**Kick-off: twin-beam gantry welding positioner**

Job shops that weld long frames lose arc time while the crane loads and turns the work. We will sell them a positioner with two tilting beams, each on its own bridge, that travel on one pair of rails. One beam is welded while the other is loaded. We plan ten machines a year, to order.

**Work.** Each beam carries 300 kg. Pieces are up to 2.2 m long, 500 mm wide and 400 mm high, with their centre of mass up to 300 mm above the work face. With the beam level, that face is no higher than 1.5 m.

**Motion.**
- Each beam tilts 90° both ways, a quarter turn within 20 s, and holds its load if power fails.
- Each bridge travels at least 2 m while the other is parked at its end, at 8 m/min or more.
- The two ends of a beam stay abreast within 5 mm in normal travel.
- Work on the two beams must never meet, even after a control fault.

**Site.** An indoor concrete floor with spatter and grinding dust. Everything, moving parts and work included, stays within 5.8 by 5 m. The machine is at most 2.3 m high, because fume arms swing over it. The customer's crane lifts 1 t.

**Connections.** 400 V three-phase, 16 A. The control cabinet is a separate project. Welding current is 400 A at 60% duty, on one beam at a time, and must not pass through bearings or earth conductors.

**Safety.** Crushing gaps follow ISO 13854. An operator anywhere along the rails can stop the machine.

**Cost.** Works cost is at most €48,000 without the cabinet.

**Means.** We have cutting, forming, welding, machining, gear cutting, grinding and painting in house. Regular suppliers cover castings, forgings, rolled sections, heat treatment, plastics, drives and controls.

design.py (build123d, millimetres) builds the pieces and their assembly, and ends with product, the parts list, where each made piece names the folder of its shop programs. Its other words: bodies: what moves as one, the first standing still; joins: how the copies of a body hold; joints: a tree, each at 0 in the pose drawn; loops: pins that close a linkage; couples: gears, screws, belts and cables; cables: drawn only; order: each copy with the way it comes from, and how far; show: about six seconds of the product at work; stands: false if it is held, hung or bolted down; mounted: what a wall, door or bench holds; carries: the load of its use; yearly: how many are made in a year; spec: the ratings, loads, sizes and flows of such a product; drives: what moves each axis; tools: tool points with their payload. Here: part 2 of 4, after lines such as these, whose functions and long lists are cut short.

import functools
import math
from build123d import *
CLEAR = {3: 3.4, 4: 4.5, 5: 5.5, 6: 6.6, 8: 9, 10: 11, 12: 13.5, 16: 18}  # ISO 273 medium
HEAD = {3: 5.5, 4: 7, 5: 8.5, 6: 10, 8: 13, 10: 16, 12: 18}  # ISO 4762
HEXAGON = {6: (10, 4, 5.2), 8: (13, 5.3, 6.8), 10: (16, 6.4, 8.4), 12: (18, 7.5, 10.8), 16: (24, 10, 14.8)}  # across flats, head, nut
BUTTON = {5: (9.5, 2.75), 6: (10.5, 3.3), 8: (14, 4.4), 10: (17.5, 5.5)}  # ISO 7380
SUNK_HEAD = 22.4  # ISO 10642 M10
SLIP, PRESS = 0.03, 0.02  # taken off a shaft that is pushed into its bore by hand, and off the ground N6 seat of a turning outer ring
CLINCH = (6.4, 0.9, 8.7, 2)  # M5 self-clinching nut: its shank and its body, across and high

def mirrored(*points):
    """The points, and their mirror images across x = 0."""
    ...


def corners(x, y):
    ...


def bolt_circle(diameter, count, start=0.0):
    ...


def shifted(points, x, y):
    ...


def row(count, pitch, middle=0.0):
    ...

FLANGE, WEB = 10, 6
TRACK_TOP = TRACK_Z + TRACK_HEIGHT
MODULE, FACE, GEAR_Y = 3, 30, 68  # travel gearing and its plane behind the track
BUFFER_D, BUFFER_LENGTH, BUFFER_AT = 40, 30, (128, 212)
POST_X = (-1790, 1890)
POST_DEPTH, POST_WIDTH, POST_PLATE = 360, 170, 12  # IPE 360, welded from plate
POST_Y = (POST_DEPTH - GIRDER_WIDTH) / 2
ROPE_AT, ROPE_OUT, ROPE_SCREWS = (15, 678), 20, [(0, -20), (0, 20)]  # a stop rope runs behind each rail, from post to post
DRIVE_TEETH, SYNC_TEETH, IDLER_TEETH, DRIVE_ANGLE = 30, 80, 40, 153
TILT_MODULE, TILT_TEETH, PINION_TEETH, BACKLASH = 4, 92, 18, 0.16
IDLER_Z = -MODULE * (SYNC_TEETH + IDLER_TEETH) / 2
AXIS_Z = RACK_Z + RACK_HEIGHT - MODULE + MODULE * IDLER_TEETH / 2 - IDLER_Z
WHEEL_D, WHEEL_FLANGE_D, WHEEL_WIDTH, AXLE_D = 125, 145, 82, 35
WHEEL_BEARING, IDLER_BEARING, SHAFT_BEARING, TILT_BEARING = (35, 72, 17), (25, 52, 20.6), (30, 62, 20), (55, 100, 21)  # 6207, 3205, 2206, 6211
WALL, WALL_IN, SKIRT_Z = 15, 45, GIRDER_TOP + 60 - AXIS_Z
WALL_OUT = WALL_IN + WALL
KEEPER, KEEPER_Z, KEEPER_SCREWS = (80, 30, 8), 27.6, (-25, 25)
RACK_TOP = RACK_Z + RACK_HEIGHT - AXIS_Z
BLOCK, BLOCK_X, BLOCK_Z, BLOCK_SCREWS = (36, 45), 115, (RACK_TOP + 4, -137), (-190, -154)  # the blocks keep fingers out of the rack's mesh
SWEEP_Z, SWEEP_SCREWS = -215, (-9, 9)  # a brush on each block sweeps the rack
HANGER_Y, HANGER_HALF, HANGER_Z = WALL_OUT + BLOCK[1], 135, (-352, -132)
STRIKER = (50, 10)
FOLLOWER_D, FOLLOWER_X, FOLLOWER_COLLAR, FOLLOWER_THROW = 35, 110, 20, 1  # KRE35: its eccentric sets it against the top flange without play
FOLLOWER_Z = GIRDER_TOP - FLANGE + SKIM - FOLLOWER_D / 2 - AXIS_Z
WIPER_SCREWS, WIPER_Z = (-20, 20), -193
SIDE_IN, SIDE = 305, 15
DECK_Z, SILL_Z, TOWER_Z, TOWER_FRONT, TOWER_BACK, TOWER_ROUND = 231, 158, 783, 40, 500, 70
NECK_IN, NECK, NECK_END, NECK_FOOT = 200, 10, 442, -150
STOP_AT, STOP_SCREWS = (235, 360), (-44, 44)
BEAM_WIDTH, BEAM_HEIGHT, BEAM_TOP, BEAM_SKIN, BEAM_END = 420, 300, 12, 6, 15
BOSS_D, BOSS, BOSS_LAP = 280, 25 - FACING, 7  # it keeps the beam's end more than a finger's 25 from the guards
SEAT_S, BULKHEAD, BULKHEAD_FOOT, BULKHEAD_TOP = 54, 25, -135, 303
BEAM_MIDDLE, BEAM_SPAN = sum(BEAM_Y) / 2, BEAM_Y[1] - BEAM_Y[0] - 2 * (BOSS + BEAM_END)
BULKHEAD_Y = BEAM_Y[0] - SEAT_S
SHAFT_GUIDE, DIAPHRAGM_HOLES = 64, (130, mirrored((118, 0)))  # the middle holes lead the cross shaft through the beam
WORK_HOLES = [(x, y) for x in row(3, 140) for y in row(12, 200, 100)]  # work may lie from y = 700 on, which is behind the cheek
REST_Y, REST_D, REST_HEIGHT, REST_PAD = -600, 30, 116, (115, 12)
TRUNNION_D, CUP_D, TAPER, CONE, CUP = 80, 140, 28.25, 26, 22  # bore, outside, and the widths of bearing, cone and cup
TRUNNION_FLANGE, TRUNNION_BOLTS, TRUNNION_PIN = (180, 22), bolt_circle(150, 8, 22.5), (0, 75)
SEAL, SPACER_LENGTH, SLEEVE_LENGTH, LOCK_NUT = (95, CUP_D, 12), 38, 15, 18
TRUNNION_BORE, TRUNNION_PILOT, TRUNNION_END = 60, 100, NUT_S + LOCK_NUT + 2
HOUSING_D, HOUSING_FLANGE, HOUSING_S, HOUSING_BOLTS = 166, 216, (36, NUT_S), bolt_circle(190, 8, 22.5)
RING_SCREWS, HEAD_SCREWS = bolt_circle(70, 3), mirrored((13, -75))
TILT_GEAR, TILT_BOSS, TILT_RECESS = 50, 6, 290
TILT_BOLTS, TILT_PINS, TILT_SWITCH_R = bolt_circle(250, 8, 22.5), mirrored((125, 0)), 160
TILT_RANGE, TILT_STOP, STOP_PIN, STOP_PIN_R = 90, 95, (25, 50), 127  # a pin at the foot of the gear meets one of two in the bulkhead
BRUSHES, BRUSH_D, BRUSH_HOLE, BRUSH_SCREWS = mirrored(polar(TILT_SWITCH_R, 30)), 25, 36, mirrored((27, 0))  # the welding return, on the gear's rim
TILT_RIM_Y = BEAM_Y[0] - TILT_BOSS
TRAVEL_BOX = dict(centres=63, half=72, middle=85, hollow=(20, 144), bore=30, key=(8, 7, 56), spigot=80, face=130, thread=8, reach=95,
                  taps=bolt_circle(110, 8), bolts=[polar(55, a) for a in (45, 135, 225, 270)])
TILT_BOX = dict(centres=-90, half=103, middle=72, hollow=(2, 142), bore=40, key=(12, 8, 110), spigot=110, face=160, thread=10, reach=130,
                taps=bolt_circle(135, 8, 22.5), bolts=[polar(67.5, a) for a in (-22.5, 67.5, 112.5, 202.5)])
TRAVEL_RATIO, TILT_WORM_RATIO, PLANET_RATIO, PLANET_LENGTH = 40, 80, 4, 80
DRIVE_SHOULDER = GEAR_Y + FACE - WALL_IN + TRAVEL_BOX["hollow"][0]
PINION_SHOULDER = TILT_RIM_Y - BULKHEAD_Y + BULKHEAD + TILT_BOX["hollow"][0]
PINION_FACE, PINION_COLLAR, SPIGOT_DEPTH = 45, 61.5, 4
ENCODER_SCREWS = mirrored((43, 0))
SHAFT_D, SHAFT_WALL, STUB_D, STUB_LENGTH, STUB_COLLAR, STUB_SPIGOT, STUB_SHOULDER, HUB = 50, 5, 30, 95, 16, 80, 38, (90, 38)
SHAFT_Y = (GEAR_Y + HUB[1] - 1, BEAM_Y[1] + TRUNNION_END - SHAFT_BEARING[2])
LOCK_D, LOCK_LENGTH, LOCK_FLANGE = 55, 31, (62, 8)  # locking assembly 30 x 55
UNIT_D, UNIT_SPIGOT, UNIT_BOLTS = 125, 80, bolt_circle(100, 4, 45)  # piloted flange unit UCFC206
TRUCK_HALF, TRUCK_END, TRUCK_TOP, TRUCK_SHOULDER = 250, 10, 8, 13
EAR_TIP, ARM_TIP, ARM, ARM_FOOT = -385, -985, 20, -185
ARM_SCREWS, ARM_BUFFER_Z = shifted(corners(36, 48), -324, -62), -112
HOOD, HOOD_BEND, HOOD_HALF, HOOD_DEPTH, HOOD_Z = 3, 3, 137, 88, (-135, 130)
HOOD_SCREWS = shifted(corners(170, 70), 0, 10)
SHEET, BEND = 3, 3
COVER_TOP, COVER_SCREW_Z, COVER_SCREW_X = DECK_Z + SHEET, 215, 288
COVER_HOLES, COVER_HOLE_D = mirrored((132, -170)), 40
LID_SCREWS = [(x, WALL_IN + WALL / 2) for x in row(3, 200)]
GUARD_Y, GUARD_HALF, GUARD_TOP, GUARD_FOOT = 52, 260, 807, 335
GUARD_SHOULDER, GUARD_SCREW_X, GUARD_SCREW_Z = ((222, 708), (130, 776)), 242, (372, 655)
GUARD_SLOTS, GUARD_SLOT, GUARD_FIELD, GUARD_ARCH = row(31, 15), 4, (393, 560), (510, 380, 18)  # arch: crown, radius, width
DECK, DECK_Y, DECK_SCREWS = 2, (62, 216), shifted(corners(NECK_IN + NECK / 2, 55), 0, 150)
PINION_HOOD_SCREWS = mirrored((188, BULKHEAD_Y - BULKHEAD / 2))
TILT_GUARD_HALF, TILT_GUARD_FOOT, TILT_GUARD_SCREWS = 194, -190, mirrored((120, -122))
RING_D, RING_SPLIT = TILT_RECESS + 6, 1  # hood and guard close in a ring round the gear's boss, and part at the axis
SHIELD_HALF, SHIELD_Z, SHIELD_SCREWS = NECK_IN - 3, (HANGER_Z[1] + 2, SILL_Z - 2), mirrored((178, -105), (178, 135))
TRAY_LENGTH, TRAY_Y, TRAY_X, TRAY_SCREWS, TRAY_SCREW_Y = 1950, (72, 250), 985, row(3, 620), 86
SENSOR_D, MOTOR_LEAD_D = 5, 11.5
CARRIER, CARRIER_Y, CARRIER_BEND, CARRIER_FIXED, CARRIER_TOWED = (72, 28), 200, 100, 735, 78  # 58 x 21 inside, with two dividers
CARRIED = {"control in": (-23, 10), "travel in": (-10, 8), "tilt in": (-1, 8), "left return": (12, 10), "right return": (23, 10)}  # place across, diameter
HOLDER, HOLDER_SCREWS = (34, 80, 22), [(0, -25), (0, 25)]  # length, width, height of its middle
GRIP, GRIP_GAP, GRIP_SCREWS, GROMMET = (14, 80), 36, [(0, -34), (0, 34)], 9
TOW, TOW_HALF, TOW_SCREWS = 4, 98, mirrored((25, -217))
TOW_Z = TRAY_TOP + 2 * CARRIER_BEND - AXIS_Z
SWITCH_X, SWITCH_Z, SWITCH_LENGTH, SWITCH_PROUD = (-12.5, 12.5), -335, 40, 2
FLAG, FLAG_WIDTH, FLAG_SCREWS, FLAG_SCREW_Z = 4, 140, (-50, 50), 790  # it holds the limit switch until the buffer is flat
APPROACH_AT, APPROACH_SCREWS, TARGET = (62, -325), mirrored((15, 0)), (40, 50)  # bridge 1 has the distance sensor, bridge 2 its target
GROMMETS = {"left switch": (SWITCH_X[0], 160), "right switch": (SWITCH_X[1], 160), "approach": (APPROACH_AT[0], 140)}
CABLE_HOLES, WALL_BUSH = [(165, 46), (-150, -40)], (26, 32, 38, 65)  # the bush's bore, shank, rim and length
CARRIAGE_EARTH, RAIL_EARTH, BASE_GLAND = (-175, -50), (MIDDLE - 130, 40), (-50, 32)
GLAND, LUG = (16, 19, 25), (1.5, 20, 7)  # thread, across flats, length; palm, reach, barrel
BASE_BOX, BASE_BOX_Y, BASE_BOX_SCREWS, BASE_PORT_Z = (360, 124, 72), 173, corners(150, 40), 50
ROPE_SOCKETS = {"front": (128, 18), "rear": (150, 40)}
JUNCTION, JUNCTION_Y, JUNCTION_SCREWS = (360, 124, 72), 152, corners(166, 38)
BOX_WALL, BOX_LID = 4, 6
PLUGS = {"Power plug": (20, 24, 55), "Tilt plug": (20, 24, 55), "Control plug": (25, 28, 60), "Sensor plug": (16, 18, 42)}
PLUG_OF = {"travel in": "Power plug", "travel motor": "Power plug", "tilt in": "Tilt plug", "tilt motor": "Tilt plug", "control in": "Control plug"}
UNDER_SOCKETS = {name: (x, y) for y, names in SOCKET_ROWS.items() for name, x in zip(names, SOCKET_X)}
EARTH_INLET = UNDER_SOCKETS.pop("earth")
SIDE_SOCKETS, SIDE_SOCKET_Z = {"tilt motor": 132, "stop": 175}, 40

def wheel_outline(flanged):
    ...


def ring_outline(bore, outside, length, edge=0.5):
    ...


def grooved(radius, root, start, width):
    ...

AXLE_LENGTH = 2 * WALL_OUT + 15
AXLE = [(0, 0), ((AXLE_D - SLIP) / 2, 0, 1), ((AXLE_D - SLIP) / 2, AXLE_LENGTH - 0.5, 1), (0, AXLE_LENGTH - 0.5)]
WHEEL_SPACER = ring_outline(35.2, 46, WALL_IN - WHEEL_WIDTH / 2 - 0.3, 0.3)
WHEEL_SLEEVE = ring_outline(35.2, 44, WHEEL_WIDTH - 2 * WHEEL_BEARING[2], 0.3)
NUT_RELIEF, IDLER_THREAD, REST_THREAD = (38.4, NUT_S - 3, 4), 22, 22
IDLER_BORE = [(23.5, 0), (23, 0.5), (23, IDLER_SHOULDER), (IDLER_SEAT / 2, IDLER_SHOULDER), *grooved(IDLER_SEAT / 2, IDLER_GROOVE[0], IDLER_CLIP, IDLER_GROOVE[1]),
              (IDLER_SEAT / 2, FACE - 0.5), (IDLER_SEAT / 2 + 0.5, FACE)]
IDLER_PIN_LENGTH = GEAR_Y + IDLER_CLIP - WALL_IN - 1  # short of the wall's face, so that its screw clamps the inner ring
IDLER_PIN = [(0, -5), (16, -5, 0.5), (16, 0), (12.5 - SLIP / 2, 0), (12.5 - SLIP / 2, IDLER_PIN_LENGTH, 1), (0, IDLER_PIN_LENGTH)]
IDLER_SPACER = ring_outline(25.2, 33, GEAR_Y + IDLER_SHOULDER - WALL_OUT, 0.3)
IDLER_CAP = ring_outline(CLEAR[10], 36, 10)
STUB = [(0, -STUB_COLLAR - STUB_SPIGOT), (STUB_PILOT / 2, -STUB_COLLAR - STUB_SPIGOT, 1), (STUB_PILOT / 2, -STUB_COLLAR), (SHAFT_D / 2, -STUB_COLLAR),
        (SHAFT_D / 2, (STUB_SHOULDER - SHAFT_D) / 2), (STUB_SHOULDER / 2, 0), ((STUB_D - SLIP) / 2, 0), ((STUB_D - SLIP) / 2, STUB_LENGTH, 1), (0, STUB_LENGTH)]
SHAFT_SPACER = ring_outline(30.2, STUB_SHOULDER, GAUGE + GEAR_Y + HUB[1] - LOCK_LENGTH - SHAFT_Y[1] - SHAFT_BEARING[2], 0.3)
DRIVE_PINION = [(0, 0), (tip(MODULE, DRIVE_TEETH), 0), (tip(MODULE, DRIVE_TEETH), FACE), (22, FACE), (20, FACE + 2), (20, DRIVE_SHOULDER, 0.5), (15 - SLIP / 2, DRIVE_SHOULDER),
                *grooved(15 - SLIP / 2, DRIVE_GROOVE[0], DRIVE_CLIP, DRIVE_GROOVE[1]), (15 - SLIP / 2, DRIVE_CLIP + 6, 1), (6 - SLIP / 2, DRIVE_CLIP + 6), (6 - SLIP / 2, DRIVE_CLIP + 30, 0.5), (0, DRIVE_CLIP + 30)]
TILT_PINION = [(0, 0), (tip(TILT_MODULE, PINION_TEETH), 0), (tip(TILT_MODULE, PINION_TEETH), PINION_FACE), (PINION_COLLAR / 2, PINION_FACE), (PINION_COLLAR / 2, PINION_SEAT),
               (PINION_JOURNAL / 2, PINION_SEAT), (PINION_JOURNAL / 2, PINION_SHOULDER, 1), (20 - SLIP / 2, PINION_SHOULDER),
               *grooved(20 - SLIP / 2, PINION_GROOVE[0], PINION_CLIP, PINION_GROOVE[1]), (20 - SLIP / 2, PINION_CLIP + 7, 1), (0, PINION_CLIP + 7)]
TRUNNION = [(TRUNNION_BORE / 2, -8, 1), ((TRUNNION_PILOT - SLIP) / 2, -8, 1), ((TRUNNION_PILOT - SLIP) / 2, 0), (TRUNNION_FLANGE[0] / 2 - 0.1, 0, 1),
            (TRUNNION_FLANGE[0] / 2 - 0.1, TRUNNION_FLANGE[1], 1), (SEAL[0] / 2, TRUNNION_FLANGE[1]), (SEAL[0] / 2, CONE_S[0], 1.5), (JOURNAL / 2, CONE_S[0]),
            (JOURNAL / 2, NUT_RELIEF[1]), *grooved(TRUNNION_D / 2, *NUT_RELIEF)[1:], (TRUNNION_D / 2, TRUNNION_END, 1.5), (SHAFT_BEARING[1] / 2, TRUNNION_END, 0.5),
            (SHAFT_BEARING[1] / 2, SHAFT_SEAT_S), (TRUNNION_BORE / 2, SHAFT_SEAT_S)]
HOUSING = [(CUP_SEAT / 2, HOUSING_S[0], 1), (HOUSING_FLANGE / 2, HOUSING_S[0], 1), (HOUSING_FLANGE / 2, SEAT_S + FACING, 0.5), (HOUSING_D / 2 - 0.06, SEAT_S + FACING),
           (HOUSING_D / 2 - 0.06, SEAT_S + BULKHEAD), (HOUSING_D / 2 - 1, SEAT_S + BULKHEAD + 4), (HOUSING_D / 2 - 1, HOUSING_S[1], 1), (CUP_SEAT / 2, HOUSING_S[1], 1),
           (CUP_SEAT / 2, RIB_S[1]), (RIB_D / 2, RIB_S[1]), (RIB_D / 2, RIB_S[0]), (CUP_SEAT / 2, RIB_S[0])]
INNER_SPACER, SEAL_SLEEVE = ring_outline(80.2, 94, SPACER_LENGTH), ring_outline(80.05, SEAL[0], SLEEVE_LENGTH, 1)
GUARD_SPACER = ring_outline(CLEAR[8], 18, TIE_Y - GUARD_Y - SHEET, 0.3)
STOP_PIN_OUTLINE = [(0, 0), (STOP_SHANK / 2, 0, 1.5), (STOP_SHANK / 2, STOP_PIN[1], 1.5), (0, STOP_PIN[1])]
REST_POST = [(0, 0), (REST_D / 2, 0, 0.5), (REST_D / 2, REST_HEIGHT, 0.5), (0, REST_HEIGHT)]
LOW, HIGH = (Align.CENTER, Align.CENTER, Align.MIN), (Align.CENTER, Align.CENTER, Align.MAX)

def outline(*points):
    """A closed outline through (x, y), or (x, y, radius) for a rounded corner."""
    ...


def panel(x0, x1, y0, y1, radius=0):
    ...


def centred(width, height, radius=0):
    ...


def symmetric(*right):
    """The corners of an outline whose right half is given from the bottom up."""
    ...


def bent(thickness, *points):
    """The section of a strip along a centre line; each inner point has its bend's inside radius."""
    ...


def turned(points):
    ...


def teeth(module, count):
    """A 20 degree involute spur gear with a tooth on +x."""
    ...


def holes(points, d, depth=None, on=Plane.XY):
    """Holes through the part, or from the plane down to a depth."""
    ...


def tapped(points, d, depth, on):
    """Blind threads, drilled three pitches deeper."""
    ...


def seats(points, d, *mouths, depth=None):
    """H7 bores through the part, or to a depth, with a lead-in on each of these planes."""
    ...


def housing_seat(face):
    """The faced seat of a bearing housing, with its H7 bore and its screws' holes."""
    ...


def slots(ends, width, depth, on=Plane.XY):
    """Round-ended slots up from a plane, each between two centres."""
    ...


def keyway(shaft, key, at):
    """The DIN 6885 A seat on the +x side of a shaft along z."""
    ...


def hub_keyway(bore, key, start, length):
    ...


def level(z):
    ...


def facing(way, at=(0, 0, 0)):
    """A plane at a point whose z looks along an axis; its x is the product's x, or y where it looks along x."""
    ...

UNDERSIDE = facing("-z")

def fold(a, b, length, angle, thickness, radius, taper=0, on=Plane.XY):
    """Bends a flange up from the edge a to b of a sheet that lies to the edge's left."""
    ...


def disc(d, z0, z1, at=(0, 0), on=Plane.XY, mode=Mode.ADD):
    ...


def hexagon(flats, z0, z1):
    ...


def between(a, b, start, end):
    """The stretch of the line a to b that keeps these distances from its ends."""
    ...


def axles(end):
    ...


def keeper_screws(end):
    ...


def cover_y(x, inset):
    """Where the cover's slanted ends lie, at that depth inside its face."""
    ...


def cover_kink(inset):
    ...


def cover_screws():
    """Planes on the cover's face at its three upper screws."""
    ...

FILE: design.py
def make_cover_floor():
    rear, edge = -WALL_OUT - SHEET - BEND, SIDE_IN - SHEET - 4
    with BuildPart() as part:
        extrude(outline(*symmetric(cover_kink(SHEET), (edge, cover_y(edge, SHEET)), (edge, rear))), SHEET)
        flange = fold((165, rear), (-165, rear), 46, 90, SHEET, BEND)
        holes([(x, z - SKIRT_Z - SHEET - BEND) for x, z in COVER_HOLES], CLEAR[8], SHEET, flange.offset(SHEET))
    return part.part


def make_cover_lid():
    """Lies upside down; three tabs carry the cover's upper edge."""
    inset, edge, rear = 2 * SHEET + BEND, 296, -WALL_OUT - 4
    with BuildPart() as part:
        extrude(outline(*symmetric(cover_kink(inset), (edge, cover_y(edge, inset)), (edge, rear), (GUARD_HALF, rear, 3), (GUARD_HALF, WALL_OUT, 3))), SHEET)
        holes(LID_SCREWS, CLEAR[6])
        slots([((x, y), (x, y + 45)) for x in row(19, 24) for y in (-105, -35)], 10, SHEET)
        for plane in cover_screws():
            ends = [plane.from_local_coords((x, 0, -inset)) for x in (-11, 11)]
            tab = fold(*[(p.X, p.Y) for p in ends], 24, 90, SHEET, BEND)
            holes([(0, COVER_TOP - COVER_SCREW_Z - SHEET - BEND)], CLINCH[0], SHEET, tab.offset(SHEET))
    return part.part


def make_guard():
    """Its shoulder tabs are folded forward, its two aprons back."""
    crown, radius, width = GUARD_ARCH
    arch = {x: crown - radius + math.sqrt(radius ** 2 - x ** 2) for x in GUARD_SLOTS}
    low, high = GUARD_FIELD[0] + GUARD_SLOT / 2, GUARD_FIELD[1] - GUARD_SLOT / 2
    gap, crest, forward = (width + GUARD_SLOT) / 2, GUARD_SHOULDER[1], Plane((0, 0, SHEET), (-1, 0, 0), (0, 0, -1))
    with BuildPart() as part:
        with BuildSketch():
            add(outline(*symmetric((55, GUARD_FOOT + 22, 10), (68, GUARD_FOOT), (230, GUARD_FOOT), (GUARD_HALF, 365, 15), (GUARD_HALF, 660, 20), *GUARD_SHOULDER)))
            with BuildLine():
                ThreePointArc(crest, (0, GUARD_TOP), (-crest[0], crest[1]))
                Line((-crest[0], crest[1]), crest)
            make_face()
        extrude(amount=SHEET)
        holes(mirrored(*[(GUARD_SCREW_X, z) for z in GUARD_SCREW_Z]), CLEAR[8])
        slots([ends for x, z in arch.items() for ends in (((x, low), (x, z - gap)), ((x, z + gap), (x, high)))], GUARD_SLOT, SHEET)
        for edge, length, angle, taper, face in ((between(*GUARD_SHOULDER, 8, 8), 20, 90, 0, forward), ([(74, GUARD_FOOT), (222, GUARD_FOOT)], 100, 40, 20, Plane.XY)):
            fold(*edge, length, angle, SHEET, BEND, taper, face)
            fold(*[(-x, z) for x, z in reversed(edge)], length, angle, SHEET, BEND, taper, face)
    return part.part


def make_gear_deck():
    """Closes the neck over the travel gears and carries the junction box."""
    with BuildPart() as part:
        extrude(panel(-NECK_IN - NECK - 4, NECK_IN + NECK + 4, *DECK_Y, 4), DECK)
        extrude(panel(-152, 152, 110, 208, 8), DECK, mode=Mode.SUBTRACT)
        holes(DECK_SCREWS + shifted(JUNCTION_SCREWS, 0, JUNCTION_Y), CLEAR[5])
    return part.part


def make_gear_shield():
    """Closes the travel gears off from the neck; its two tabs shut the way in from below."""
    low, inner = SHIELD_Z[0], HANGER_HALF + 3
    with BuildPart() as part:
        extrude(panel(-SHIELD_HALF, SHIELD_HALF, *SHIELD_Z), DECK)
        holes([(0, 0)], HUB[0] + 8)
        holes(CABLE_HOLES, WALL_BUSH[1] + 2)
        holes(SHIELD_SCREWS, CLEAR[6])
        for ends in ((-SHIELD_HALF, -inner), (inner, SHIELD_HALF)):
            fold(*[(x, low) for x in ends], BLOCK[1] - DECK - 2, 90, DECK, DECK)
    return part.part


def make_pinion_hood():
    """Covers the tilt pinion and the upper half of its gear; below the sill its face lies on the ends of the neck."""
    half, low, high, back = NECK_IN + 4, SILL_Z + 2, BULKHEAD_TOP - DECK, TILT_RIM_Y + DECK
    with BuildPart() as part:
        with BuildSketch():
            add(panel(-half, half, RING_SPLIT, high))
            Circle(RING_D / 2, mode=Mode.SUBTRACT)
        extrude(amount=DECK)
        roof = fold((half - 2, high), (2 - half, high), back - DECK - BULKHEAD_Y + BULKHEAD, 90, DECK, DECK)
        holes([(x, back - DECK - y) for x, y in PINION_HOOD_SCREWS], CLEAR[6], DECK, roof.offset(DECK))
        fold((half, low), (half, high - 2), back - DECK - BULKHEAD_Y - 1, 90, DECK, DECK)
        fold((-half, high - 2), (-half, low), back - DECK - BULKHEAD_Y - 1, 90, DECK, DECK)
    return part.part


def make_tilt_guard():
    """Slides up round the lower half of the tilt gear."""
    half, foot, top, depth = TILT_GUARD_HALF, TILT_GUARD_FOOT, -RING_SPLIT, TILT_RIM_Y - BULKHEAD_Y + BULKHEAD - DECK
    with BuildPart() as part:
        with BuildSketch():
            add(panel(-half, half, foot, top))
            Circle(RING_D / 2, mode=Mode.SUBTRACT)
        extrude(amount=DECK)
        fold((half, foot + 2), (half, top), TILT_RIM_Y - BULKHEAD_Y - 2, 90, DECK, DECK)
        fold((-half, top), (-half, foot + 2), TILT_RIM_Y - BULKHEAD_Y - 2, 90, DECK, DECK)
        floor = fold((2 - half, foot), (half - 2, foot), depth, 90, DECK, DECK)
        front = fold((half - 6, depth), (6 - half, depth), 80, 90, DECK, DECK, on=floor)
        holes([(x, z - foot) for x, z in TILT_GUARD_SCREWS], CLEAR[6], DECK, front.offset(DECK))
    return part.part


# ---------------------------------------------------------------- beam
BEAM_INSIDE = (BEAM_SKIN - BEAM_HEIGHT / 2, BEAM_HEIGHT / 2 - BEAM_TOP)


def make_beam_top():
    with BuildPart() as part:
        extrude(centred(BEAM_WIDTH, BEAM_SPAN), BEAM_TOP)
        holes(WORK_HOLES, 12)  # M12 for the work's clamps
    return part.part


def make_beam_bottom():
    with BuildPart() as part:
        extrude(centred(BEAM_WIDTH, BEAM_SPAN), BEAM_SKIN)
    return part.part


def make_beam_side():
    with BuildPart() as part:
        extrude(panel(-BEAM_SPAN / 2, BEAM_SPAN / 2, *BEAM_INSIDE), BEAM_SKIN)
    return part.part


def make_diaphragm():
    half, (low, high), snipe = BEAM_WIDTH / 2 - BEAM_SKIN, BEAM_INSIDE, 15
    with BuildPart() as part:
        extrude(outline(*symmetric((half - snipe, low), (half, low + snipe), (half, high - snipe), (half - snipe, high))), BEAM_SKIN)
        holes([(0, 0)], SHAFT_GUIDE)
        holes(DIAPHRAGM_HOLES[1], DIAPHRAGM_HOLES[0])
    return part.part


def make_beam_end():
    with BuildPart() as part:
        extrude(centred(BEAM_WIDTH, BEAM_HEIGHT), BEAM_END)
        holes([(0, 0)], BOSS_D - 2 * BOSS_LAP)
    return part.part


def make_beam_boss():
    """Seats the trunnion and the tilt gear; the two of a beam are faced and bored in line after welding."""
    with BuildPart() as part:
        disc(BOSS_D, 0, BOSS)
        seats([(0, 0)], TRUNNION_PILOT, level(BOSS))
        holes(TRUNNION_BOLTS + TILT_BOLTS, 12)
        holes([TRUNNION_PIN, *TILT_PINS], 10)
    return part.part


def make_rest_post():
    with BuildPart() as part:
        revolve(turned(REST_POST), Axis.Z)
        tapped([(0, 0)], 10, REST_THREAD, level(REST_HEIGHT))
        tapped([(0, 0)], 12, REST_THREAD, UNDERSIDE)
    return part.part


def make_rest_pad():
    with BuildPart() as part:
        disc(REST_PAD[0], 0, REST_PAD[1])
        with Locations((0, 0, REST_PAD[1])):
            CounterSinkHole(CLEAR[10] / 2, SUNK_HEAD / 2, counter_sink_angle=90)
    return part.part


def make_trunnion():
    """80 g6 journal for two 30216 bearings, M80 x 2 for the KMK16 nut."""
    with BuildPart() as part:
        revolve(turned(TRUNNION), Axis.Z)
        holes(TRUNNION_BOLTS, CLEAR[12])
        holes([TRUNNION_PIN], 10)
        tapped(RING_SCREWS, 3, 8, level(TRUNNION_END))
    return part.part


def make_bearing_housing():
    with BuildPart() as part:
        revolve(turned(HOUSING), Axis.Z)
        holes(HOUSING_BOLTS, 10)
        tapped(HEAD_SCREWS, 5, 10, level(HOUSING_S[1]))
    return part.part


def plain_turned(points):
    with BuildPart() as part:
        revolve(turned(points), Axis.Z)
    return part.part


def make_inner_spacer():
    return plain_turned(INNER_SPACER)


def make_seal_sleeve():
    return plain_turned(SEAL_SLEEVE)


def make_guard_spacer():
    return plain_turned(GUARD_SPACER)


def make_stop_pin():
    return plain_turned(STOP_PIN_OUTLINE)


TILT_POCKET = ((0, -TILT_SWITCH_R), 20, 8)  # a limit switch loses the rim over it, past either end of the range


def make_tilt_gear():
    with BuildPart() as part:
        disc(TILT_RECESS, 0, TILT_BOSS)
        extrude(level(TILT_BOSS) * teeth(TILT_MODULE, TILT_TEETH), TILT_GEAR - TILT_BOSS)
        holes([(0, 0)], TILT_RECESS, TILT_GEAR - TRUNNION_FLANGE[1], level(TILT_GEAR))
        seats([(0, 0)], TRUNNION_FLANGE[0], UNDERSIDE)
        holes(TILT_BOLTS, CLEAR[12])
        holes(TILT_PINS, 10)
        holes([(0, -STOP_PIN_R)], STOP_PIN[0])
        holes([TILT_POCKET[0]], *TILT_POCKET[1:], level(TILT_GEAR))
    return part.part


# ---------------------------------------------------------------- gears, shafts and wheels
DRIVE_KEY_AT, PINION_KEY_AT = DRIVE_SHOULDER + 60, PINION_SHOULDER + 70


def make_travel_pinion():
    with BuildPart() as part:
        extrude(teeth(MODULE, DRIVE_TEETH), FACE)
        revolve(turned([(0, FACE), *DRIVE_PINION[3:]]), Axis.Z)
        keyway(TRAVEL_BOX["bore"], TRAVEL_BOX["key"], DRIVE_KEY_AT)
    return part.part


def make_tilt_pinion():
    with BuildPart() as part:
        extrude(teeth(TILT_MODULE, PINION_TEETH), PINION_FACE)
        revolve(turned([(0, PINION_FACE), *TILT_PINION[3:]]), Axis.Z)
        keyway(TILT_BOX["bore"], TILT_BOX["key"], PINION_KEY_AT)
    return part.part


def make_rack_pinion():
    """52 N6 for a 3205 bearing, with a DIN 472 groove."""
    with BuildPart() as part:
        extrude(teeth(MODULE, IDLER_TEETH), FACE)
        revolve(turned([(0, 0), *IDLER_BORE, (0, FACE)]), Axis.Z, mode=Mode.SUBTRACT)
    return part.part


def make_shaft_gear():
    """55 H8 for its locking assembly."""
    with BuildPart() as part:
        extrude(teeth(MODULE, SYNC_TEETH), FACE)
        disc(HUB[0], FACE, HUB[1])
        holes([(0, 0)], LOCK_D)
        chamfer([e for e in part.edges().filter_by(GeomType.CIRCLE) if e.is_closed and abs(e.arc_center.Z - FACE) > 1], 1)
    return part.part


def make_shaft_tube():
    with BuildPart() as part:
        disc(SHAFT_D, 0, SHAFT_Y[1] - SHAFT_Y[0] - 2 * STUB_COLLAR)
        holes([(0, 0)], SHAFT_D - 2 * SHAFT_WALL)
    return part.part


def make_shaft_stub():
    return plain_turned(STUB)


def make_shaft_spacer():
    return plain_turned(SHAFT_SPACER)


def make_guide_wheel():
    return plain_turned(wheel_outline(True))


def make_plain_wheel():
    return plain_turned(wheel_outline(False))


def make_wheel_spacer():
    return plain_turned(WHEEL_SPACER)


def make_wheel_sleeve():
    return plain_turned(WHEEL_SLEEVE)


def make_idler_cap():
    return plain_turned(IDLER_CAP)


def make_idler_spacer():
    return plain_turned(IDLER_SPACER)


AXLE_SLOT = (KEEPER_Z - KEEPER[1] / 2 - 0.1, AXLE_LENGTH - 2 * WALL_OUT - KEEPER[2] - 0.4, KEEPER[2] + 0.8)  # floor, start, width


def make_axle():
    floor, start, width = AXLE_SLOT
    with BuildPart() as part:
        revolve(turned(AXLE), Axis.Z)
        extrude(level(start) * panel(-AXLE_D, AXLE_D, floor, AXLE_D), width, mode=Mode.SUBTRACT)
    return part.part


def make_keeper():
    with BuildPart() as part:
        extrude(centred(*KEEPER[:2], 4), KEEPER[2])
        holes([(x, 0) for x in KEEPER_SCREWS], CLEAR[8])
    return part.part


def make_idler_pin():
    with BuildPart() as part:
        revolve(turned(IDLER_PIN), Axis.Z)
        tapped([(0, 0)], 10, IDLER_THREAD, level(IDLER_PIN_LENGTH))
    return part.part


HANGER_SCREWS = mirrored(*[(BLOCK_X, z) for z in BLOCK_SCREWS])


def make_anti_lift_plate():
    with BuildPart() as part:
        extrude(panel(-HANGER_HALF, HANGER_HALF, *HANGER_Z, 8), WALL)
        holes(HANGER_SCREWS, CLEAR[12])
        holes(mirrored((FOLLOWER_X, FOLLOWER_Z)), FOLLOWER_COLLAR)
        holes([(x, SWITCH_Z) for x in SWITCH_X], 12)
        holes(TOW_SCREWS, 8)
        holes(mirrored(*shifted(APPROACH_SCREWS, *APPROACH_AT)), 5)
    return part.part


def make_striker_pad():
    """Meets an end buffer on its whole face."""
    with BuildPart() as part:
        extrude(centred(STRIKER[0], STRIKER[0], 5), STRIKER[1])
    return part.part


# ---------------------------------------------------------------- rear truck
TRUCK_RIGHT = [(TRUCK_HALF, SKIRT_Z), (TRUCK_HALF, TRUCK_SHOULDER), (BEAM_WIDTH / 2, BEAM_HEIGHT / 2)]


def make_truck_front():
    with BuildPart() as part:
        extrude(outline(*TRUCK_RIGHT, (-BEAM_WIDTH / 2, BEAM_HEIGHT / 2), (-245, 44, 90), (EAR_TIP, 26), (EAR_TIP, ARM_FOOT), (-TRUCK_HALF - 25, ARM_FOOT), (-TRUCK_HALF, SKIRT_Z)), WALL)
        housing_seat(level(WALL))
        seats(axles("truck"), AXLE_D, level(WALL))
        holes(keeper_screws("truck"), 8)
        holes([(0, IDLER_Z)], 22)
        holes(ARM_SCREWS, CLEAR[12])
    return part.part


def make_truck_back():
    with BuildPart() as part:
        extrude(outline(*symmetric(*TRUCK_RIGHT)), WALL)
        holes([(0, 0)], 130)  # round the lock nut
        holes(HOUSING_BOLTS, 20)  # the housing screws' way in
        seats(axles("truck"), AXLE_D, level(WALL))
        seats([(0, IDLER_Z)], IDLER_BEARING[0], UNDERSIDE)
        holes(HOOD_SCREWS, 10)
    return part.part


def make_truck_end():
    with BuildPart() as part:
        extrude(panel(-WALL_IN, WALL_IN, SKIRT_Z, TRUCK_SHOULDER), TRUCK_END)
        holes([(y, WIPER_Z) for y in WIPER_SCREWS], 6)
    return part.part


def make_truck_top():
    with BuildPart() as part:
        extrude(centred(BEAM_WIDTH, 2 * WALL_IN), TRUCK_TOP)
    return part.part


def make_buffer_arm():
    """Keeps the two beams so far apart that their work can't meet."""
    root = -TRUCK_HALF - 12
    with BuildPart() as part:
        extrude(outline((ARM_TIP, ARM_FOOT + 8, 8), (root, ARM_FOOT + 8), (root, 40), (ARM_TIP, -44, 20)), ARM)
        holes(ARM_SCREWS, 12)
        tapped([(ARM_BUFFER_Z, -ARM / 2)], 8, 14, facing("-x", (ARM_TIP, 0, 0)))
    return part.part


def make_truck_hood():
    """Shuts the rear gears in: its sides end on the hanger blocks, and its floor at the anti-lift plate."""
    side, foot, edge = HOOD_HALF + HOOD / 2, HOOD_DEPTH - HOOD / 2, HOOD_HALF - HOOD_BEND - 2
    right, flat = [(side, HOOD / 2, HOOD_BEND), (side, foot, HOOD_BEND), (192, foot)], HOOD_DEPTH - HOOD - HOOD_BEND - 2
    with BuildPart() as part:
        extrude(Plane.XZ.offset(-HOOD_Z[1]) * bent(HOOD, *[(-p[0], *p[1:]) for p in reversed(right)], *right), HOOD_Z[1] - HOOD_Z[0])
        fold((edge, HOOD_Z[1]), (-edge, HOOD_Z[1]), flat, 90, HOOD, HOOD_BEND)
        fold((-edge, HOOD_Z[0]), (edge, HOOD_Z[0]), flat - BLOCK[1] - WALL, 90, HOOD, HOOD_BEND)
        holes(HOOD_SCREWS, CLEAR[10])
    return part.part


# ---------------------------------------------------------------- cable ways
def make_cable_tray():
    edge = TRAY_Y[1] - SHEET - BEND
    with BuildPart() as part:
        extrude(panel(-TRAY_LENGTH / 2, TRAY_LENGTH / 2, TRAY_Y[0], edge), SHEET)
        fold((TRAY_LENGTH / 2, edge), (-TRAY_LENGTH / 2, edge), 22, 90, SHEET, BEND)
        holes([(x, TRAY_SCREW_Y) for x in TRAY_SCREWS], CLEAR[6])
        holes(mirrored(*[(TRAY_X - x, BASE_BOX_Y + y) for x, y in BASE_BOX_SCREWS if x > 0]), CLEAR[5])
        holes(mirrored(*shifted(HOLDER_SCREWS, TRAY_X - CARRIER_FIXED, CARRIER_Y)), CLEAR[5])
        holes(mirrored(*shifted(GRIP_SCREWS, TRAY_X - CARRIER_FIXED + GRIP_GAP, CARRIER_Y)), CLEAR[4])
    return part.part


def make_tow_bracket():
    root, edge = HANGER_Y + WALL + 2 * TOW, CARRIER_Y + HOLDER[1] / 2 + 2
    with BuildPart() as part:
        extrude(outline((-TOW_HALF, root), (TOW_HALF, root), (TOW_HALF, edge, 5), (-TOW_HALF, edge, 5)), TOW)
        upright = fold((-TOW_HALF, root), (TOW_HALF, root), 36, 90, TOW, TOW)
        holes([(x, z - TOW_Z - TOW) for x, z in TOW_SCREWS], CLEAR[8], TOW, upright.offset(TOW))
        holes(mirrored(*shifted(HOLDER_SCREWS, CARRIER_TOWED, CARRIER_Y)), CLEAR[5])
        holes(GROMMETS.values(), GROMMET)
        holes(mirrored(*shifted(GRIP_SCREWS, CARRIER_TOWED - GRIP_GAP, CARRIER_Y)), CLEAR[4])
    return part.part


def make_sensor_target():
    """A white vane in the line of the other bridge's distance sensor."""
    reach, height = TARGET
    with BuildPart() as part:
        extrude(panel(-25, 23, -height / 2, height / 2), DECK)
        fold((-25, height / 2), (-25, -height / 2), reach - 2 * DECK, 90, DECK, DECK)
        holes(APPROACH_SCREWS, CLEAR[5])
    return part.part


def make_switch_flag():
    foot, blade, z = WEB / 2 + FLAG / 2, HANGER_Y - 2 * SWITCH_PROUD - FLAG / 2, AXIS_Z + SWITCH_Z - FLAG_SCREW_Z
    with BuildPart() as part:
        extrude(Plane.YZ.offset(-FLAG_WIDTH / 2) * bent(FLAG, (foot, -15), (foot, z - 22, FLAG), (blade, z - 22, FLAG), (blade, z + 12)), FLAG_WIDTH)
        holes([(x, 0) for x in FLAG_SCREWS], CLEAR[5], FLAG, facing("+y", (0, WEB / 2 + FLAG, 0)))
    return part.part


# ---------------------------------------------------------------- bought pieces
@functools.cache
def standard(code):
    """A screw, nut, washer or dowel by its standard's name."""
    norm, size = code.split()[:2]
    d, *rest = (float(v) for v in size.lstrip("M").split("x"))
    with BuildPart() as part:
        if norm in ("ISO4762", "ISO4017", "ISO7380", "ISO10642", "ISO4026"):
            revolve(turned([(0, -rest[0]), (d / 2, -rest[0], 0.6), (d / 2, 0), (0, 0)]), Axis.Z)
        if norm == "ISO4762":
            revolve(turned([(0, 0), (HEAD[d] / 2, 0), (HEAD[d] / 2, d, d / 10), (0, d)]), Axis.Z)
        elif norm == "ISO7380":
            across, high = BUTTON[d]
            revolve(turned([(0, 0), (across / 2, 0), (across / 2, 0.15 * high), (0.42 * across, 0.55 * high), (0.24 * across, high), (0, high)]), Axis.Z)
        elif norm == "ISO10642":
            revolve(turned([(0, -0.62 * d), (d / 2, -0.62 * d), (1.12 * d, 0), (0, 0)]), Axis.Z)
        elif norm == "ISO4017":
            hexagon(HEXAGON[d][0], 0, HEXAGON[d][1])
        elif norm in ("ISO4032", "ISO4035"):
            hexagon(HEXAGON[d][0], 0, HEXAGON[d][2] if norm == "ISO4032" else d / 2)
            holes([(0, 0)], d)
        elif norm == "ISO7089":
            bore, outside, thick = WASHERS[d]
            revolve(turned(ring_outline(bore, outside, thick, 0.1)), Axis.Z)
        elif norm == "CLINCH":
            disc(CLINCH[0], -CLINCH[1], 0)
            disc(CLINCH[2], 0, CLINCH[3])
            holes([(0, 0)], d)
        elif norm == "ISO2338":
            revolve(turned([(0, 0), (d / 2, 0, d / 10), (d / 2, rest[0], d / 10), (0, rest[0])]), Axis.Z)
        if norm in ("ISO4762", "ISO7380", "ISO10642", "ISO4026"):
            with BuildSketch(level(part.part.bounding_box().max.Z)):
                RegularPolygon(d * (0.4 if norm == "ISO4762" else 0.28), 6, major_radius=False)
            extrude(amount=-d * (0.55 if norm == "ISO4762" else 0.35), mode=Mode.SUBTRACT)
    return part.part


WASHERS = {16: (17, 30, 3)}


def anchor(d, grip):
    """A wedge anchor with its washer and nut."""
    # the length that is set in the floor is left off
    with BuildPart() as part:
        disc(d, 0, grip + 1.6 * d)
        disc(2 * d - 1, grip, grip + 3)
        hexagon(HEXAGON[d][0], grip + 3, grip + 3 + HEXAGON[d][2])
    return part.part


def bearing_ring(sizes, outer):
    bore, outside, width = sizes
    shoulder = round(bore + 0.36 * (outside - bore))
    with BuildPart() as part:
        revolve(turned(ring_outline(shoulder + 0.4, outside, width, 0.3) if outer else ring_outline(bore, shoulder, width, 0.3)), Axis.Z)
        with Locations((0, 0, width / 2)):  # the row of balls is one ring, in its race in the inner ring
            Torus((bore + outside) / 4, 0.15 * (outside - bore) - 0.05 * outer, mode=Mode.ADD if outer else Mode.SUBTRACT)
    return part.part


def circlip(bore, outside, thickness):
    with BuildPart() as part:
        disc(outside, 0, thickness)
        holes([(0, 0)], bore)
        extrude(panel(0, outside, -3, 3), thickness, mode=Mode.SUBTRACT)
    return part.part


def parallel_key(key):
    with BuildPart() as part:
        with BuildSketch(Plane.YZ):
            SlotOverall(key[2], key[0], rotation=90)
        extrude(amount=key[1])
    return part.part

def taper_ring(outer):
    """A 30216's cup, or its cone; the cone's back face lies at z = 0."""
    # the cone's rollers are drawn as one ring
    mouth, slope, bore = TAPER - CUP, math.tan(math.radians(15.6)), TRUNNION_D / 2

    def race(z):
        return 66.5 - (z - mouth) * slope - 0.02 * (not outer), z

    if outer:
        return plain_turned([race(mouth), (CUP_D / 2, mouth, 0.5), (CUP_D / 2, TAPER, 2), race(TAPER)])
    return plain_turned([(bore, 0, 2), (54, 0), (54, 4), race(mouth), race(CONE - 1), (49, CONE - 3), (49, CONE), (bore, CONE, 0.5)])


def make_lock_nut():
    with BuildPart() as part:
        revolve(turned([(40, 0), (47.5, 0), (52.5, 3), (52.5, LOCK_NUT), (40, LOCK_NUT)]), Axis.Z)
        with PolarLocations(52.5, 4):
            Box(7, 8, LOCK_NUT, align=LOW, mode=Mode.SUBTRACT)
    return part.part


def make_lip_seal():
    return plain_turned([(SEAL[0] / 2, 3), (51, 3), (51, 8), (66, 8), (66, 0), (SEAL[1] / 2, 0), (SEAL[1] / 2, SEAL[2], 0.5), (SEAL[0] / 2, SEAL[2])])


UNIT_FLANGE, INSERT_SCREW = 9.5, 27


def make_flange_unit():
    with BuildPart() as part:
        disc(UNIT_SPIGOT - SLIP, -8, 0)
        disc(UNIT_D, 0, UNIT_FLANGE)
        disc(76, 0, 23)
        holes([(0, 0)], 45)
        holes(UNIT_BOLTS, 12)
    return part.part


def make_flange_insert():
    with BuildPart() as part:
        revolve(turned([(STUB_D / 2, -6), (22.3, -6), (22.3, 32, 0.5), (STUB_D / 2, 32)]), Axis.Z)
        holes([(0, 0)], 6, 10, facing("+x", (22.3, 0, INSERT_SCREW)))
    return part.part


def make_locking_assembly():
    """Drawn tight, with its flange on z = 0."""
    # its cones and screws are drawn as one piece
    bore, outside, (flange, high) = (STUB_D - SLIP) / 2 - 0.01, LOCK_D / 2 + 0.01, LOCK_FLANGE
    with BuildPart() as part:
        revolve(turned([(bore, -LOCK_LENGTH, 0.5), (outside, -LOCK_LENGTH, 0.5), (outside, 0), (flange / 2, 0), (flange / 2, high, 0.5), (bore, high, 0.5)]), Axis.Z)
        for at in bolt_circle(43, 8):
            disc(HEAD[6], high, high + 6, at)
        holes(bolt_circle(43, 8), 5, 4, level(high + 6))
    return part.part


def make_cam_follower():
    """The stud, with its eccentric collar."""
    with BuildPart() as part:
        revolve(turned([(0, -32), (8, -32, 1), (8, 0), (12, 0), (12, 0.8), (10, 0.8), (10, 18.8), (12, 18.8), (12, 19.6), (0, 19.6)]), Axis.Z)
        disc(FOLLOWER_COLLAR - SLIP, -14, 0, (-FOLLOWER_THROW, 0))
        holes([(0, 0)], 8, 5, level(-27))
    return part.part


def make_follower_roller():
    return plain_turned(ring_outline(20.06, FOLLOWER_D, 17.9, 0.6))


def make_brush_holder():
    """An insulating sleeve with its flange on z = 0; the spring and the cable's terminal lie in its outer end."""
    with BuildPart() as part:
        disc(BRUSH_HOLE - 0.4, -BULKHEAD, 50)
        extrude(outline((0, -26, 21), (48, 0, 8), (0, 26, 21), (-48, 0, 8)), 6)
        disc(BRUSH_D + 0.2, -BULKHEAD, 20, mode=Mode.SUBTRACT)
        holes(BRUSH_SCREWS, CLEAR[6])
    return part.part


def make_earth_brush():
    with BuildPart() as part:
        disc(BRUSH_D, TILT_GEAR - SEAT_S - BULKHEAD, 20)
    return part.part


def make_standoff():
    with BuildPart() as part:
        disc(6, -10, 0)
        hexagon(HEXAGON[6][0], 0, BLOCK[1])
        holes([(0, 0)], 6, 14, level(BLOCK[1]))
    return part.part


def make_buffer():
    return plain_turned([(0, -10), (4, -10, 0.6), (4, 0), (BUFFER_D / 2, 0), (BUFFER_D / 2, BUFFER_LENGTH, 5), (0, BUFFER_LENGTH)])


WIPER = 6


def make_wiper():
    lip = TRACK_TOP - AXIS_Z - WIPER_Z + 0.1
    with BuildPart() as part:
        extrude(Plane.YZ.offset(-32) * outline((lip, WIPER - 1.5), (lip + 12, 0), (10, 0), (10, WIPER), (lip, WIPER)), 64)
        holes([(x, 0) for x in WIPER_SCREWS], CLEAR[6])
    return part.part


def make_rack_brush():
    # the bristles, which reach into the teeth, are drawn as a block that ends at their tips
    with BuildPart() as part:
        extrude(centred(FACE + 6, 18, 2), WIPER)
        extrude(level(1) * panel(-FACE / 2 - 1, FACE / 2 + 1, RACK_TOP - SWEEP_Z + 0.1, -9), WIPER - 2)
        holes([(x, 0) for x in SWEEP_SCREWS], CLEAR[6])
    return part.part


def worm_axis(box):
    return facing("+x", (0, box["centres"], box["middle"]))


def worm_radii(box):
    """The worm's and the wheel's pitch radius, 0.5 apart."""
    # the teeth inside the bought gearboxes aren't drawn
    worm = round(abs(box["centres"]) * 0.22)
    return worm, abs(box["centres"]) - worm - 0.5


def gear_case(box, planetary):
    (worm, wheel), half, middle, shaft = worm_radii(box), box["half"], box["middle"], box["bore"] + 15
    wide, end = box["hollow"][1] - 6 - middle, box["reach"] + PLANET_LENGTH * planetary
    near, far = sorted(math.copysign(v, box["centres"]) * s for v, s in ((half, -1), (abs(box["centres"]) + worm + 25, 1)))
    with BuildPart() as part:
        disc(box["spigot"] - SLIP, -3, 0)
        disc(box["face"], 0, middle)
        extrude(level(middle - wide) * panel(-half, half, near, far, 22), 2 * wide)
        disc(4 * worm + 16, 0, box["reach"], on=worm_axis(box))
        disc(130 if planetary else 160, box["reach"] - 10, end, on=worm_axis(box))
        disc(160, end - 10, end, on=worm_axis(box))
        disc(shaft + 0.2, -3, 2 * middle, mode=Mode.SUBTRACT)
        disc(shaft + 12, -3, box["hollow"][0] + 4, mode=Mode.SUBTRACT)
        disc(2 * wheel + 10, middle - 26, middle + 26, mode=Mode.SUBTRACT)  # oil bath
        disc(2 * worm + 8, 22 - half, half - 22, on=worm_axis(box), mode=Mode.SUBTRACT)
        disc(25.2, 5 - half, end, on=worm_axis(box), mode=Mode.SUBTRACT)
        if planetary:
            disc(100, box["reach"] + 8, end - 8, on=worm_axis(box), mode=Mode.SUBTRACT)
        else:
            holes(ENCODER_SCREWS, 5, 12, level(middle + wide))
        holes(box["taps"], box["thread"], 20, level(17))
    return part.part


def worm_wheel(box):
    with BuildPart() as part:
        disc(box["bore"] + 15, *box["hollow"])
        disc(2 * worm_radii(box)[1], box["middle"] - 15, box["middle"] + 15)
        holes([(0, 0)], box["bore"])
        hub_keyway(box["bore"], box["key"], box["hollow"][0], box["hollow"][1] - box["hollow"][0])
    return part.part


def worm(box, planetary):
    reach, axis = box["reach"], worm_axis(box)
    with BuildPart() as part:
        disc(25, 6 - box["half"], reach + (12 if planetary else -2), on=axis)
        disc(2 * worm_radii(box)[0], -30, 30, on=axis)
        if planetary:  # the carrier with its three planets
            disc(90, reach + 12, reach + 30, on=axis)
            for at in bolt_circle(48, 3):
                disc(23.6, reach + 30, reach + 68, at, axis)
        else:
            disc(14, reach - 32, reach, on=axis, mode=Mode.SUBTRACT)
    return part.part


def make_sun_gear():
    return plain_turned([(0, -40), (11.8, -40), (11.8, -10), (7, -10), (7, -30), (0, -30)])


MOTOR_GLAND, TERMINAL_BOX = 92, (45, 135)


def stator(gland):
    """IEC 71 B5 frame with its winding, terminal box and fan cowl; the gland is at the box's near (0) or far (1) end."""
    with BuildPart() as part:
        disc(160, 0, 10)
        disc(122, 10, 185)
        with Locations((0, 0, 22)), PolarLocations(62, 20, 9):
            Box(14, 3, 153, align=LOW)
        revolve(turned([(60, 177), (69, 177), (69, 283, 12), (0, 283), (0, 281), (67, 281, 11), (67, 181), (60, 181)]), Axis.Z)
        extrude(level(TERMINAL_BOX[0]) * panel(55, 118, -42, 42, 6), TERMINAL_BOX[1] - TERMINAL_BOX[0])
        disc(20, TERMINAL_BOX[gland] - 22 * (1 - gland), TERMINAL_BOX[gland] + 22 * gland, (MOTOR_GLAND, 0))
        revolve(turned([(0, 0), (7.1, 0), (7.1, 20), (52, 20), (52, 50), (35.3, 50), (35.3, 145), (52, 145), (52, 173), (7.1, 173), (7.1, 185), (0, 185)]), Axis.Z, mode=Mode.SUBTRACT)
        holes(bolt_circle(80, 10), 18, 3, level(283))
    return part.part


def make_rotor():
    """Shaft with its cage, the brake's disc and the fan."""
    return plain_turned([(0, -30), (7, -30), (7, 50), (35, 50), (35, 145), (7, 145), (7, 190), (38, 190), (38, 196), (7, 196), (7, 245), (56, 245), (56, 262), (12, 250), (12, 268), (0, 268)])


def make_brake():
    return plain_turned([(9, 185), (51, 185), (51, 228, 2), (9, 228), (9, 196.2), (40, 196.2), (40, 189.8), (9, 189.8)])


ENCODER_OUTLET, HUB_SCREW = (0, -42, 46), 17


def make_encoder():
    with BuildPart() as part:
        revolve(turned([(28, 0), (50, 0), (50, 3), (32, 3), (32, 26), (29, 26), (29, 58, 2), (0, 58), (0, 40), (12.2, 40), (12.2, 22), (28, 22)]), Axis.Z)
        holes([(0, 0)], 8, 6, facing("+y", (0, 32, HUB_SCREW)))
        disc(12, 0, 16, on=facing("+y", ENCODER_OUTLET))
        holes(ENCODER_SCREWS, CLEAR[5])
    return part.part


def make_encoder_hub():
    with BuildPart() as part:
        revolve(turned([(6, 13), (12, 13), (12, 38), (6, 38)]), Axis.Z)
        holes([(0, 0)], 4, 8, facing("+y", (0, 12, HUB_SCREW)))
    return part.part


def make_encoder_ring():
    with BuildPart() as part:
        disc(110, 0, 10)
        disc(SHAFT_BEARING[1] - SLIP, -4, 0)
        holes([(0, 0)], SHAFT_D + 6)
        holes(RING_SCREWS, CLEAR[3])
    return part.part


READ_HEAD = 32


def make_read_head():
    with BuildPart() as part:
        extrude(panel(-19, 19, -82, -56, 3), READ_HEAD)
        holes(HEAD_SCREWS, CLEAR[5])
    return part.part


def make_switch():
    return plain_turned([(0, 0), (6, 0, 0.5), (6, SWITCH_LENGTH - 4), (4.5, SWITCH_LENGTH - 4), (4.5, SWITCH_LENGTH), (0, SWITCH_LENGTH)])


APPROACH = (44, 40, 30)


def make_approach_sensor():
    with BuildPart() as part:
        extrude(centred(*APPROACH[:2], 3), APPROACH[2])
        disc(12, 0, 2, on=facing("+x", (APPROACH[0] / 2, 0, 21)))  # the lens looks along the rail at the other bridge's target
        holes(APPROACH_SCREWS, CLEAR[5])
    return part.part


def make_stop_box():
    with BuildPart() as part:
        extrude(centred(102, 40, 6), 4)
        extrude(centred(68, 68, 8), 48)
        disc(16, 0, 16, on=facing("+y", (0, -48, 25)))
        holes([(x, 0) for x in STOP_SCREWS], CLEAR[5])
    return part.part


def make_stop_button():
    return plain_turned([(0, 48), (12, 48), (12, 62), (20, 62), (20, 72, 4), (0, 74)])


ROPE_SWITCH, ROPE_EYE = (110, 56, 40), 120


def make_rope_switch():
    """The rope pulls its plunger; the knob resets it."""
    half, along = ROPE_SWITCH[0] / 2, facing("+x", (0, 0, ROPE_OUT))
    with BuildPart() as part:
        extrude(centred(*ROPE_SWITCH[:2], 6), ROPE_SWITCH[2])
        disc(12, -ROPE_EYE, 0, on=along)
        disc(22, 0, ROPE_SWITCH[2] + 12, (-half / 2, 0))
        holes([(0, 0)], PLUGS["Sensor plug"][0], 12, along.offset(half))
        holes(ROPE_SCREWS, CLEAR[5])
    return part.part


def make_rope_anchor():
    """A bracket with the rope's tension spring in a barrel."""
    with BuildPart() as part:
        extrude(centred(30, ROPE_SWITCH[1], 4), 4)
        extrude(centred(20, 20, 2), ROPE_OUT + 10)
        disc(16, 0, ROPE_EYE, on=facing("+x", (0, 0, ROPE_OUT)))
        holes(ROPE_SCREWS, CLEAR[5])
    return part.part


def make_holder():
    length, width, middle = HOLDER
    with BuildPart() as part:
        extrude(centred(length, width), 2 * middle - 4)
        extrude(facing("+x", (0, 0, middle)) * centred(CARRIER[0] + 0.5, CARRIER[1] + 0.5), length, both=True, mode=Mode.SUBTRACT)
        holes(HOLDER_SCREWS, 5, 8, level(8))
    return part.part


def cable_bores(y, reach):
    """A snug hole along x for each of the carrier's cables, which lie side by side about y."""
    for across, d in CARRIED.values():
        disc(d, -reach, reach, on=facing("+x", (0, y + across, HOLDER[2])), mode=Mode.SUBTRACT)


def make_cord_grip():
    with BuildPart() as part:
        extrude(centred(*GRIP, 2), HOLDER[2] + 10)
        cable_bores(0, GRIP[0])
        holes(GRIP_SCREWS, 4, 10, level(10))
    return part.part


def make_grommet():
    lip = GROMMET / 2 + 0.8
    return plain_turned([(SENSOR_D / 2, -1.5), (lip, -1.5, 0.8), *grooved(lip, GROMMET / 2, 0, TOW), (lip, TOW + 1.5, 0.8), (SENSOR_D / 2, TOW + 1.5)])


def make_wall_bush():
    """Leads a cable through the drive wall and past the gears."""
    bore, shank, rim, length = WALL_BUSH
    return plain_turned([(bore / 2, -length, 1), (shank / 2, -length, 0.5), (shank / 2, 0), (rim / 2, 0), (rim / 2, 2, 0.5), (bore / 2, 2, 1)])


def make_earth_gland():
    with BuildPart() as part:
        disc(GLAND[0], -8, GLAND[2])
        hexagon(GLAND[1], 0, 5)
        hexagon(GLAND[1], 10, 20)
        holes([(0, 0)], SENSOR_D)
    return part.part


def make_earth_lug():
    palm, reach, barrel = LUG
    with BuildPart() as part:
        disc(12, 0, palm)
        extrude(panel(0, reach / 2 + 2, -barrel / 2, barrel / 2), palm)
        disc(barrel, reach / 2, reach, on=facing("+x", (0, 0, barrel / 2 + 0.2)))
        holes([(0, 0)], 6.4)
    return part.part


def lid_screws(box):
    return corners(box[0] / 2 - 12, box[1] / 2 - 12)


def enclosure(box, feet):
    """An open box with posts for its lid and pads for its feet."""
    with BuildPart() as part:
        extrude(centred(*box[:2], 6), box[2])
        extrude(level(BOX_WALL) * centred(box[0] - 2 * BOX_WALL, box[1] - 2 * BOX_WALL, 3), box[2], mode=Mode.SUBTRACT)
        for at in lid_screws(box):
            disc(20, box[2] - 22, box[2], at)
        for at in feet:
            disc(14, 0, 10, at)
        holes(lid_screws(box), 4, 14, level(box[2]))
        holes(feet, 5, 9, level(9))
    return part.part


def box_lid(box):
    with BuildPart() as part:
        extrude(centred(*box[:2], 6), BOX_LID)
        holes(lid_screws(box), CLEAR[4])
    return part.part


def plug_sizes(socket):
    return PLUGS[PLUG_OF.get(socket, "Sensor plug")]


def make_junction_box():
    with BuildPart() as part:
        add(enclosure(JUNCTION, JUNCTION_SCREWS))
        for socket, (x, y) in UNDER_SOCKETS.items():
            holes([(x, y - JUNCTION_Y)], plug_sizes(socket)[0], BOX_WALL, level(BOX_WALL))
        for socket, y in SIDE_SOCKETS.items():
            holes([(y - JUNCTION_Y, SIDE_SOCKET_Z)], plug_sizes(socket)[0], BOX_WALL, facing("+x", (JUNCTION[0] / 2, 0, 0)))
        holes(shifted([EARTH_INLET], 0, -JUNCTION_Y), GLAND[0], BOX_WALL, level(BOX_WALL))
    return part.part


def make_base_box():
    half, lane = BASE_BOX[0] / 2, CARRIER_Y - BASE_BOX_Y
    with BuildPart() as part:
        add(enclosure(BASE_BOX, BASE_BOX_SCREWS))
        for side in (-1, 1):  # sealed entry frames
            extrude(facing("+x", (side * (half + 6), lane - 1, HOLDER[2])) * centred(64, 26, 4), 8, both=True)
        cable_bores(lane, BASE_BOX[0])
        holes([BASE_GLAND], GLAND[0], BOX_WALL, facing("-y", (0, -BASE_BOX[1] / 2, 0)))
        holes(shifted(ROPE_SOCKETS.values(), -BASE_BOX_Y, 0), PLUGS["Sensor plug"][0], BOX_WALL, facing("+x", (half, 0, 0)))
        holes([(0, -BASE_PORT_Z)], 30, BOX_WALL, facing("+y", (0, BASE_BOX[1] / 2, 0)))
    return part.part


def make_return_socket():
    """The welder's socket in its insulating bush, with the copper bar inside on which the return cables end."""
    with BuildPart() as part:
        revolve(turned([(0, -12), (14.9, -12), (14.9, 0), (21, 0), (21, 14, 2), (6.5, 14), (6.5, -6), (0, -6)]), Axis.Z)
        extrude(level(-29) * panel(-20, 20, -10, BASE_PORT_Z - 14), 22)
    return part.part


def make_base_connector():
    with BuildPart() as part:
        extrude(centred(140, 38, 4), 4)
        extrude(centred(120, 36, 5), 28)
        extrude(level(14) * centred(106, 28, 3), 14, mode=Mode.SUBTRACT)
        holes([(x, y) for k, x in enumerate(row(12, 8)) for y in row(3 if k in (0, 11) else 4, 6)], 3, 8, level(14))
    return part.part


def terminals(count):
    """Spring terminals of 6 mm on a length of top-hat rail."""
    with BuildPart() as part:
        extrude(centred(6 * count + 6, 35), 7.5)
        extrude(Plane.YZ.offset(-3 * count) * outline(*symmetric((20, 7.5), (20, 32), (12, 44))), 6 * count)
        holes([(x, y) for x in row(count, 6) for y in (-7, 7)], 3, 6, level(44))
    return part.part


def make_input_module():
    with BuildPart() as part:
        extrude(centred(80, 34, 2), 44)
        holes([(x, y) for x in row(8, 9) for y in (-8, 8)], 4, 6, level(44))
    return part.part


def plug(sizes):
    """A panel socket with its keyed plug screwed on."""
    thread, body, length = sizes
    return plain_turned([(0, -10), (thread / 2, -10), (thread / 2, 0), (body / 2, 0), (body / 2, 4), (body / 2 - 2, 4), (body / 2 - 2, 9), (body / 2, 9),
                         (body / 2, 0.6 * length), (body / 2 - 3, 0.7 * length), (body / 2 - 4, length), (0, length)])


def make_blanking_plug():
    with BuildPart() as part:
        disc(PLUGS["Sensor plug"][0], -8, 0)
        hexagon(GLAND[1], 0, 4)
    return part.part


# ---------------------------------------------------------------- where each copy lies
COPIES = {}  # piece: [(site, body, place)]; a site such as "1/carriage/left wheel" lies within "1/carriage"
SIDES = {"left": -1, "right": 1}
OUT = {-1: "-x", 1: "+x"}


def at(way, x=0, y=0, z=0, turn=0):
    return facing(way, (x, y, z)).location * Rot(0, 0, turn)


def on(place, points, z=0, down=False):
    return [place * Pos(*p, z) * Rot(180 * down, 0, 0) for p in points]


def station(site, body, origin):
    """A function that records copies for this site and body, with places counted from origin."""
    def put(name, *places, part="", moves=body):
        COPIES.setdefault(name, []).extend((site + "/" * bool(part) + part, moves, origin * place) for place in places)
    return put


ROPE_ENDS = [at("+y", x + ROPE_AT[0], POST_Y + POST_DEPTH / 2, ROPE_AT[1]) for x in POST_X]
ROPE_PLUG = ROPE_ENDS[1] * at("+x", ROPE_SWITCH[0] / 2, 0, ROPE_OUT)
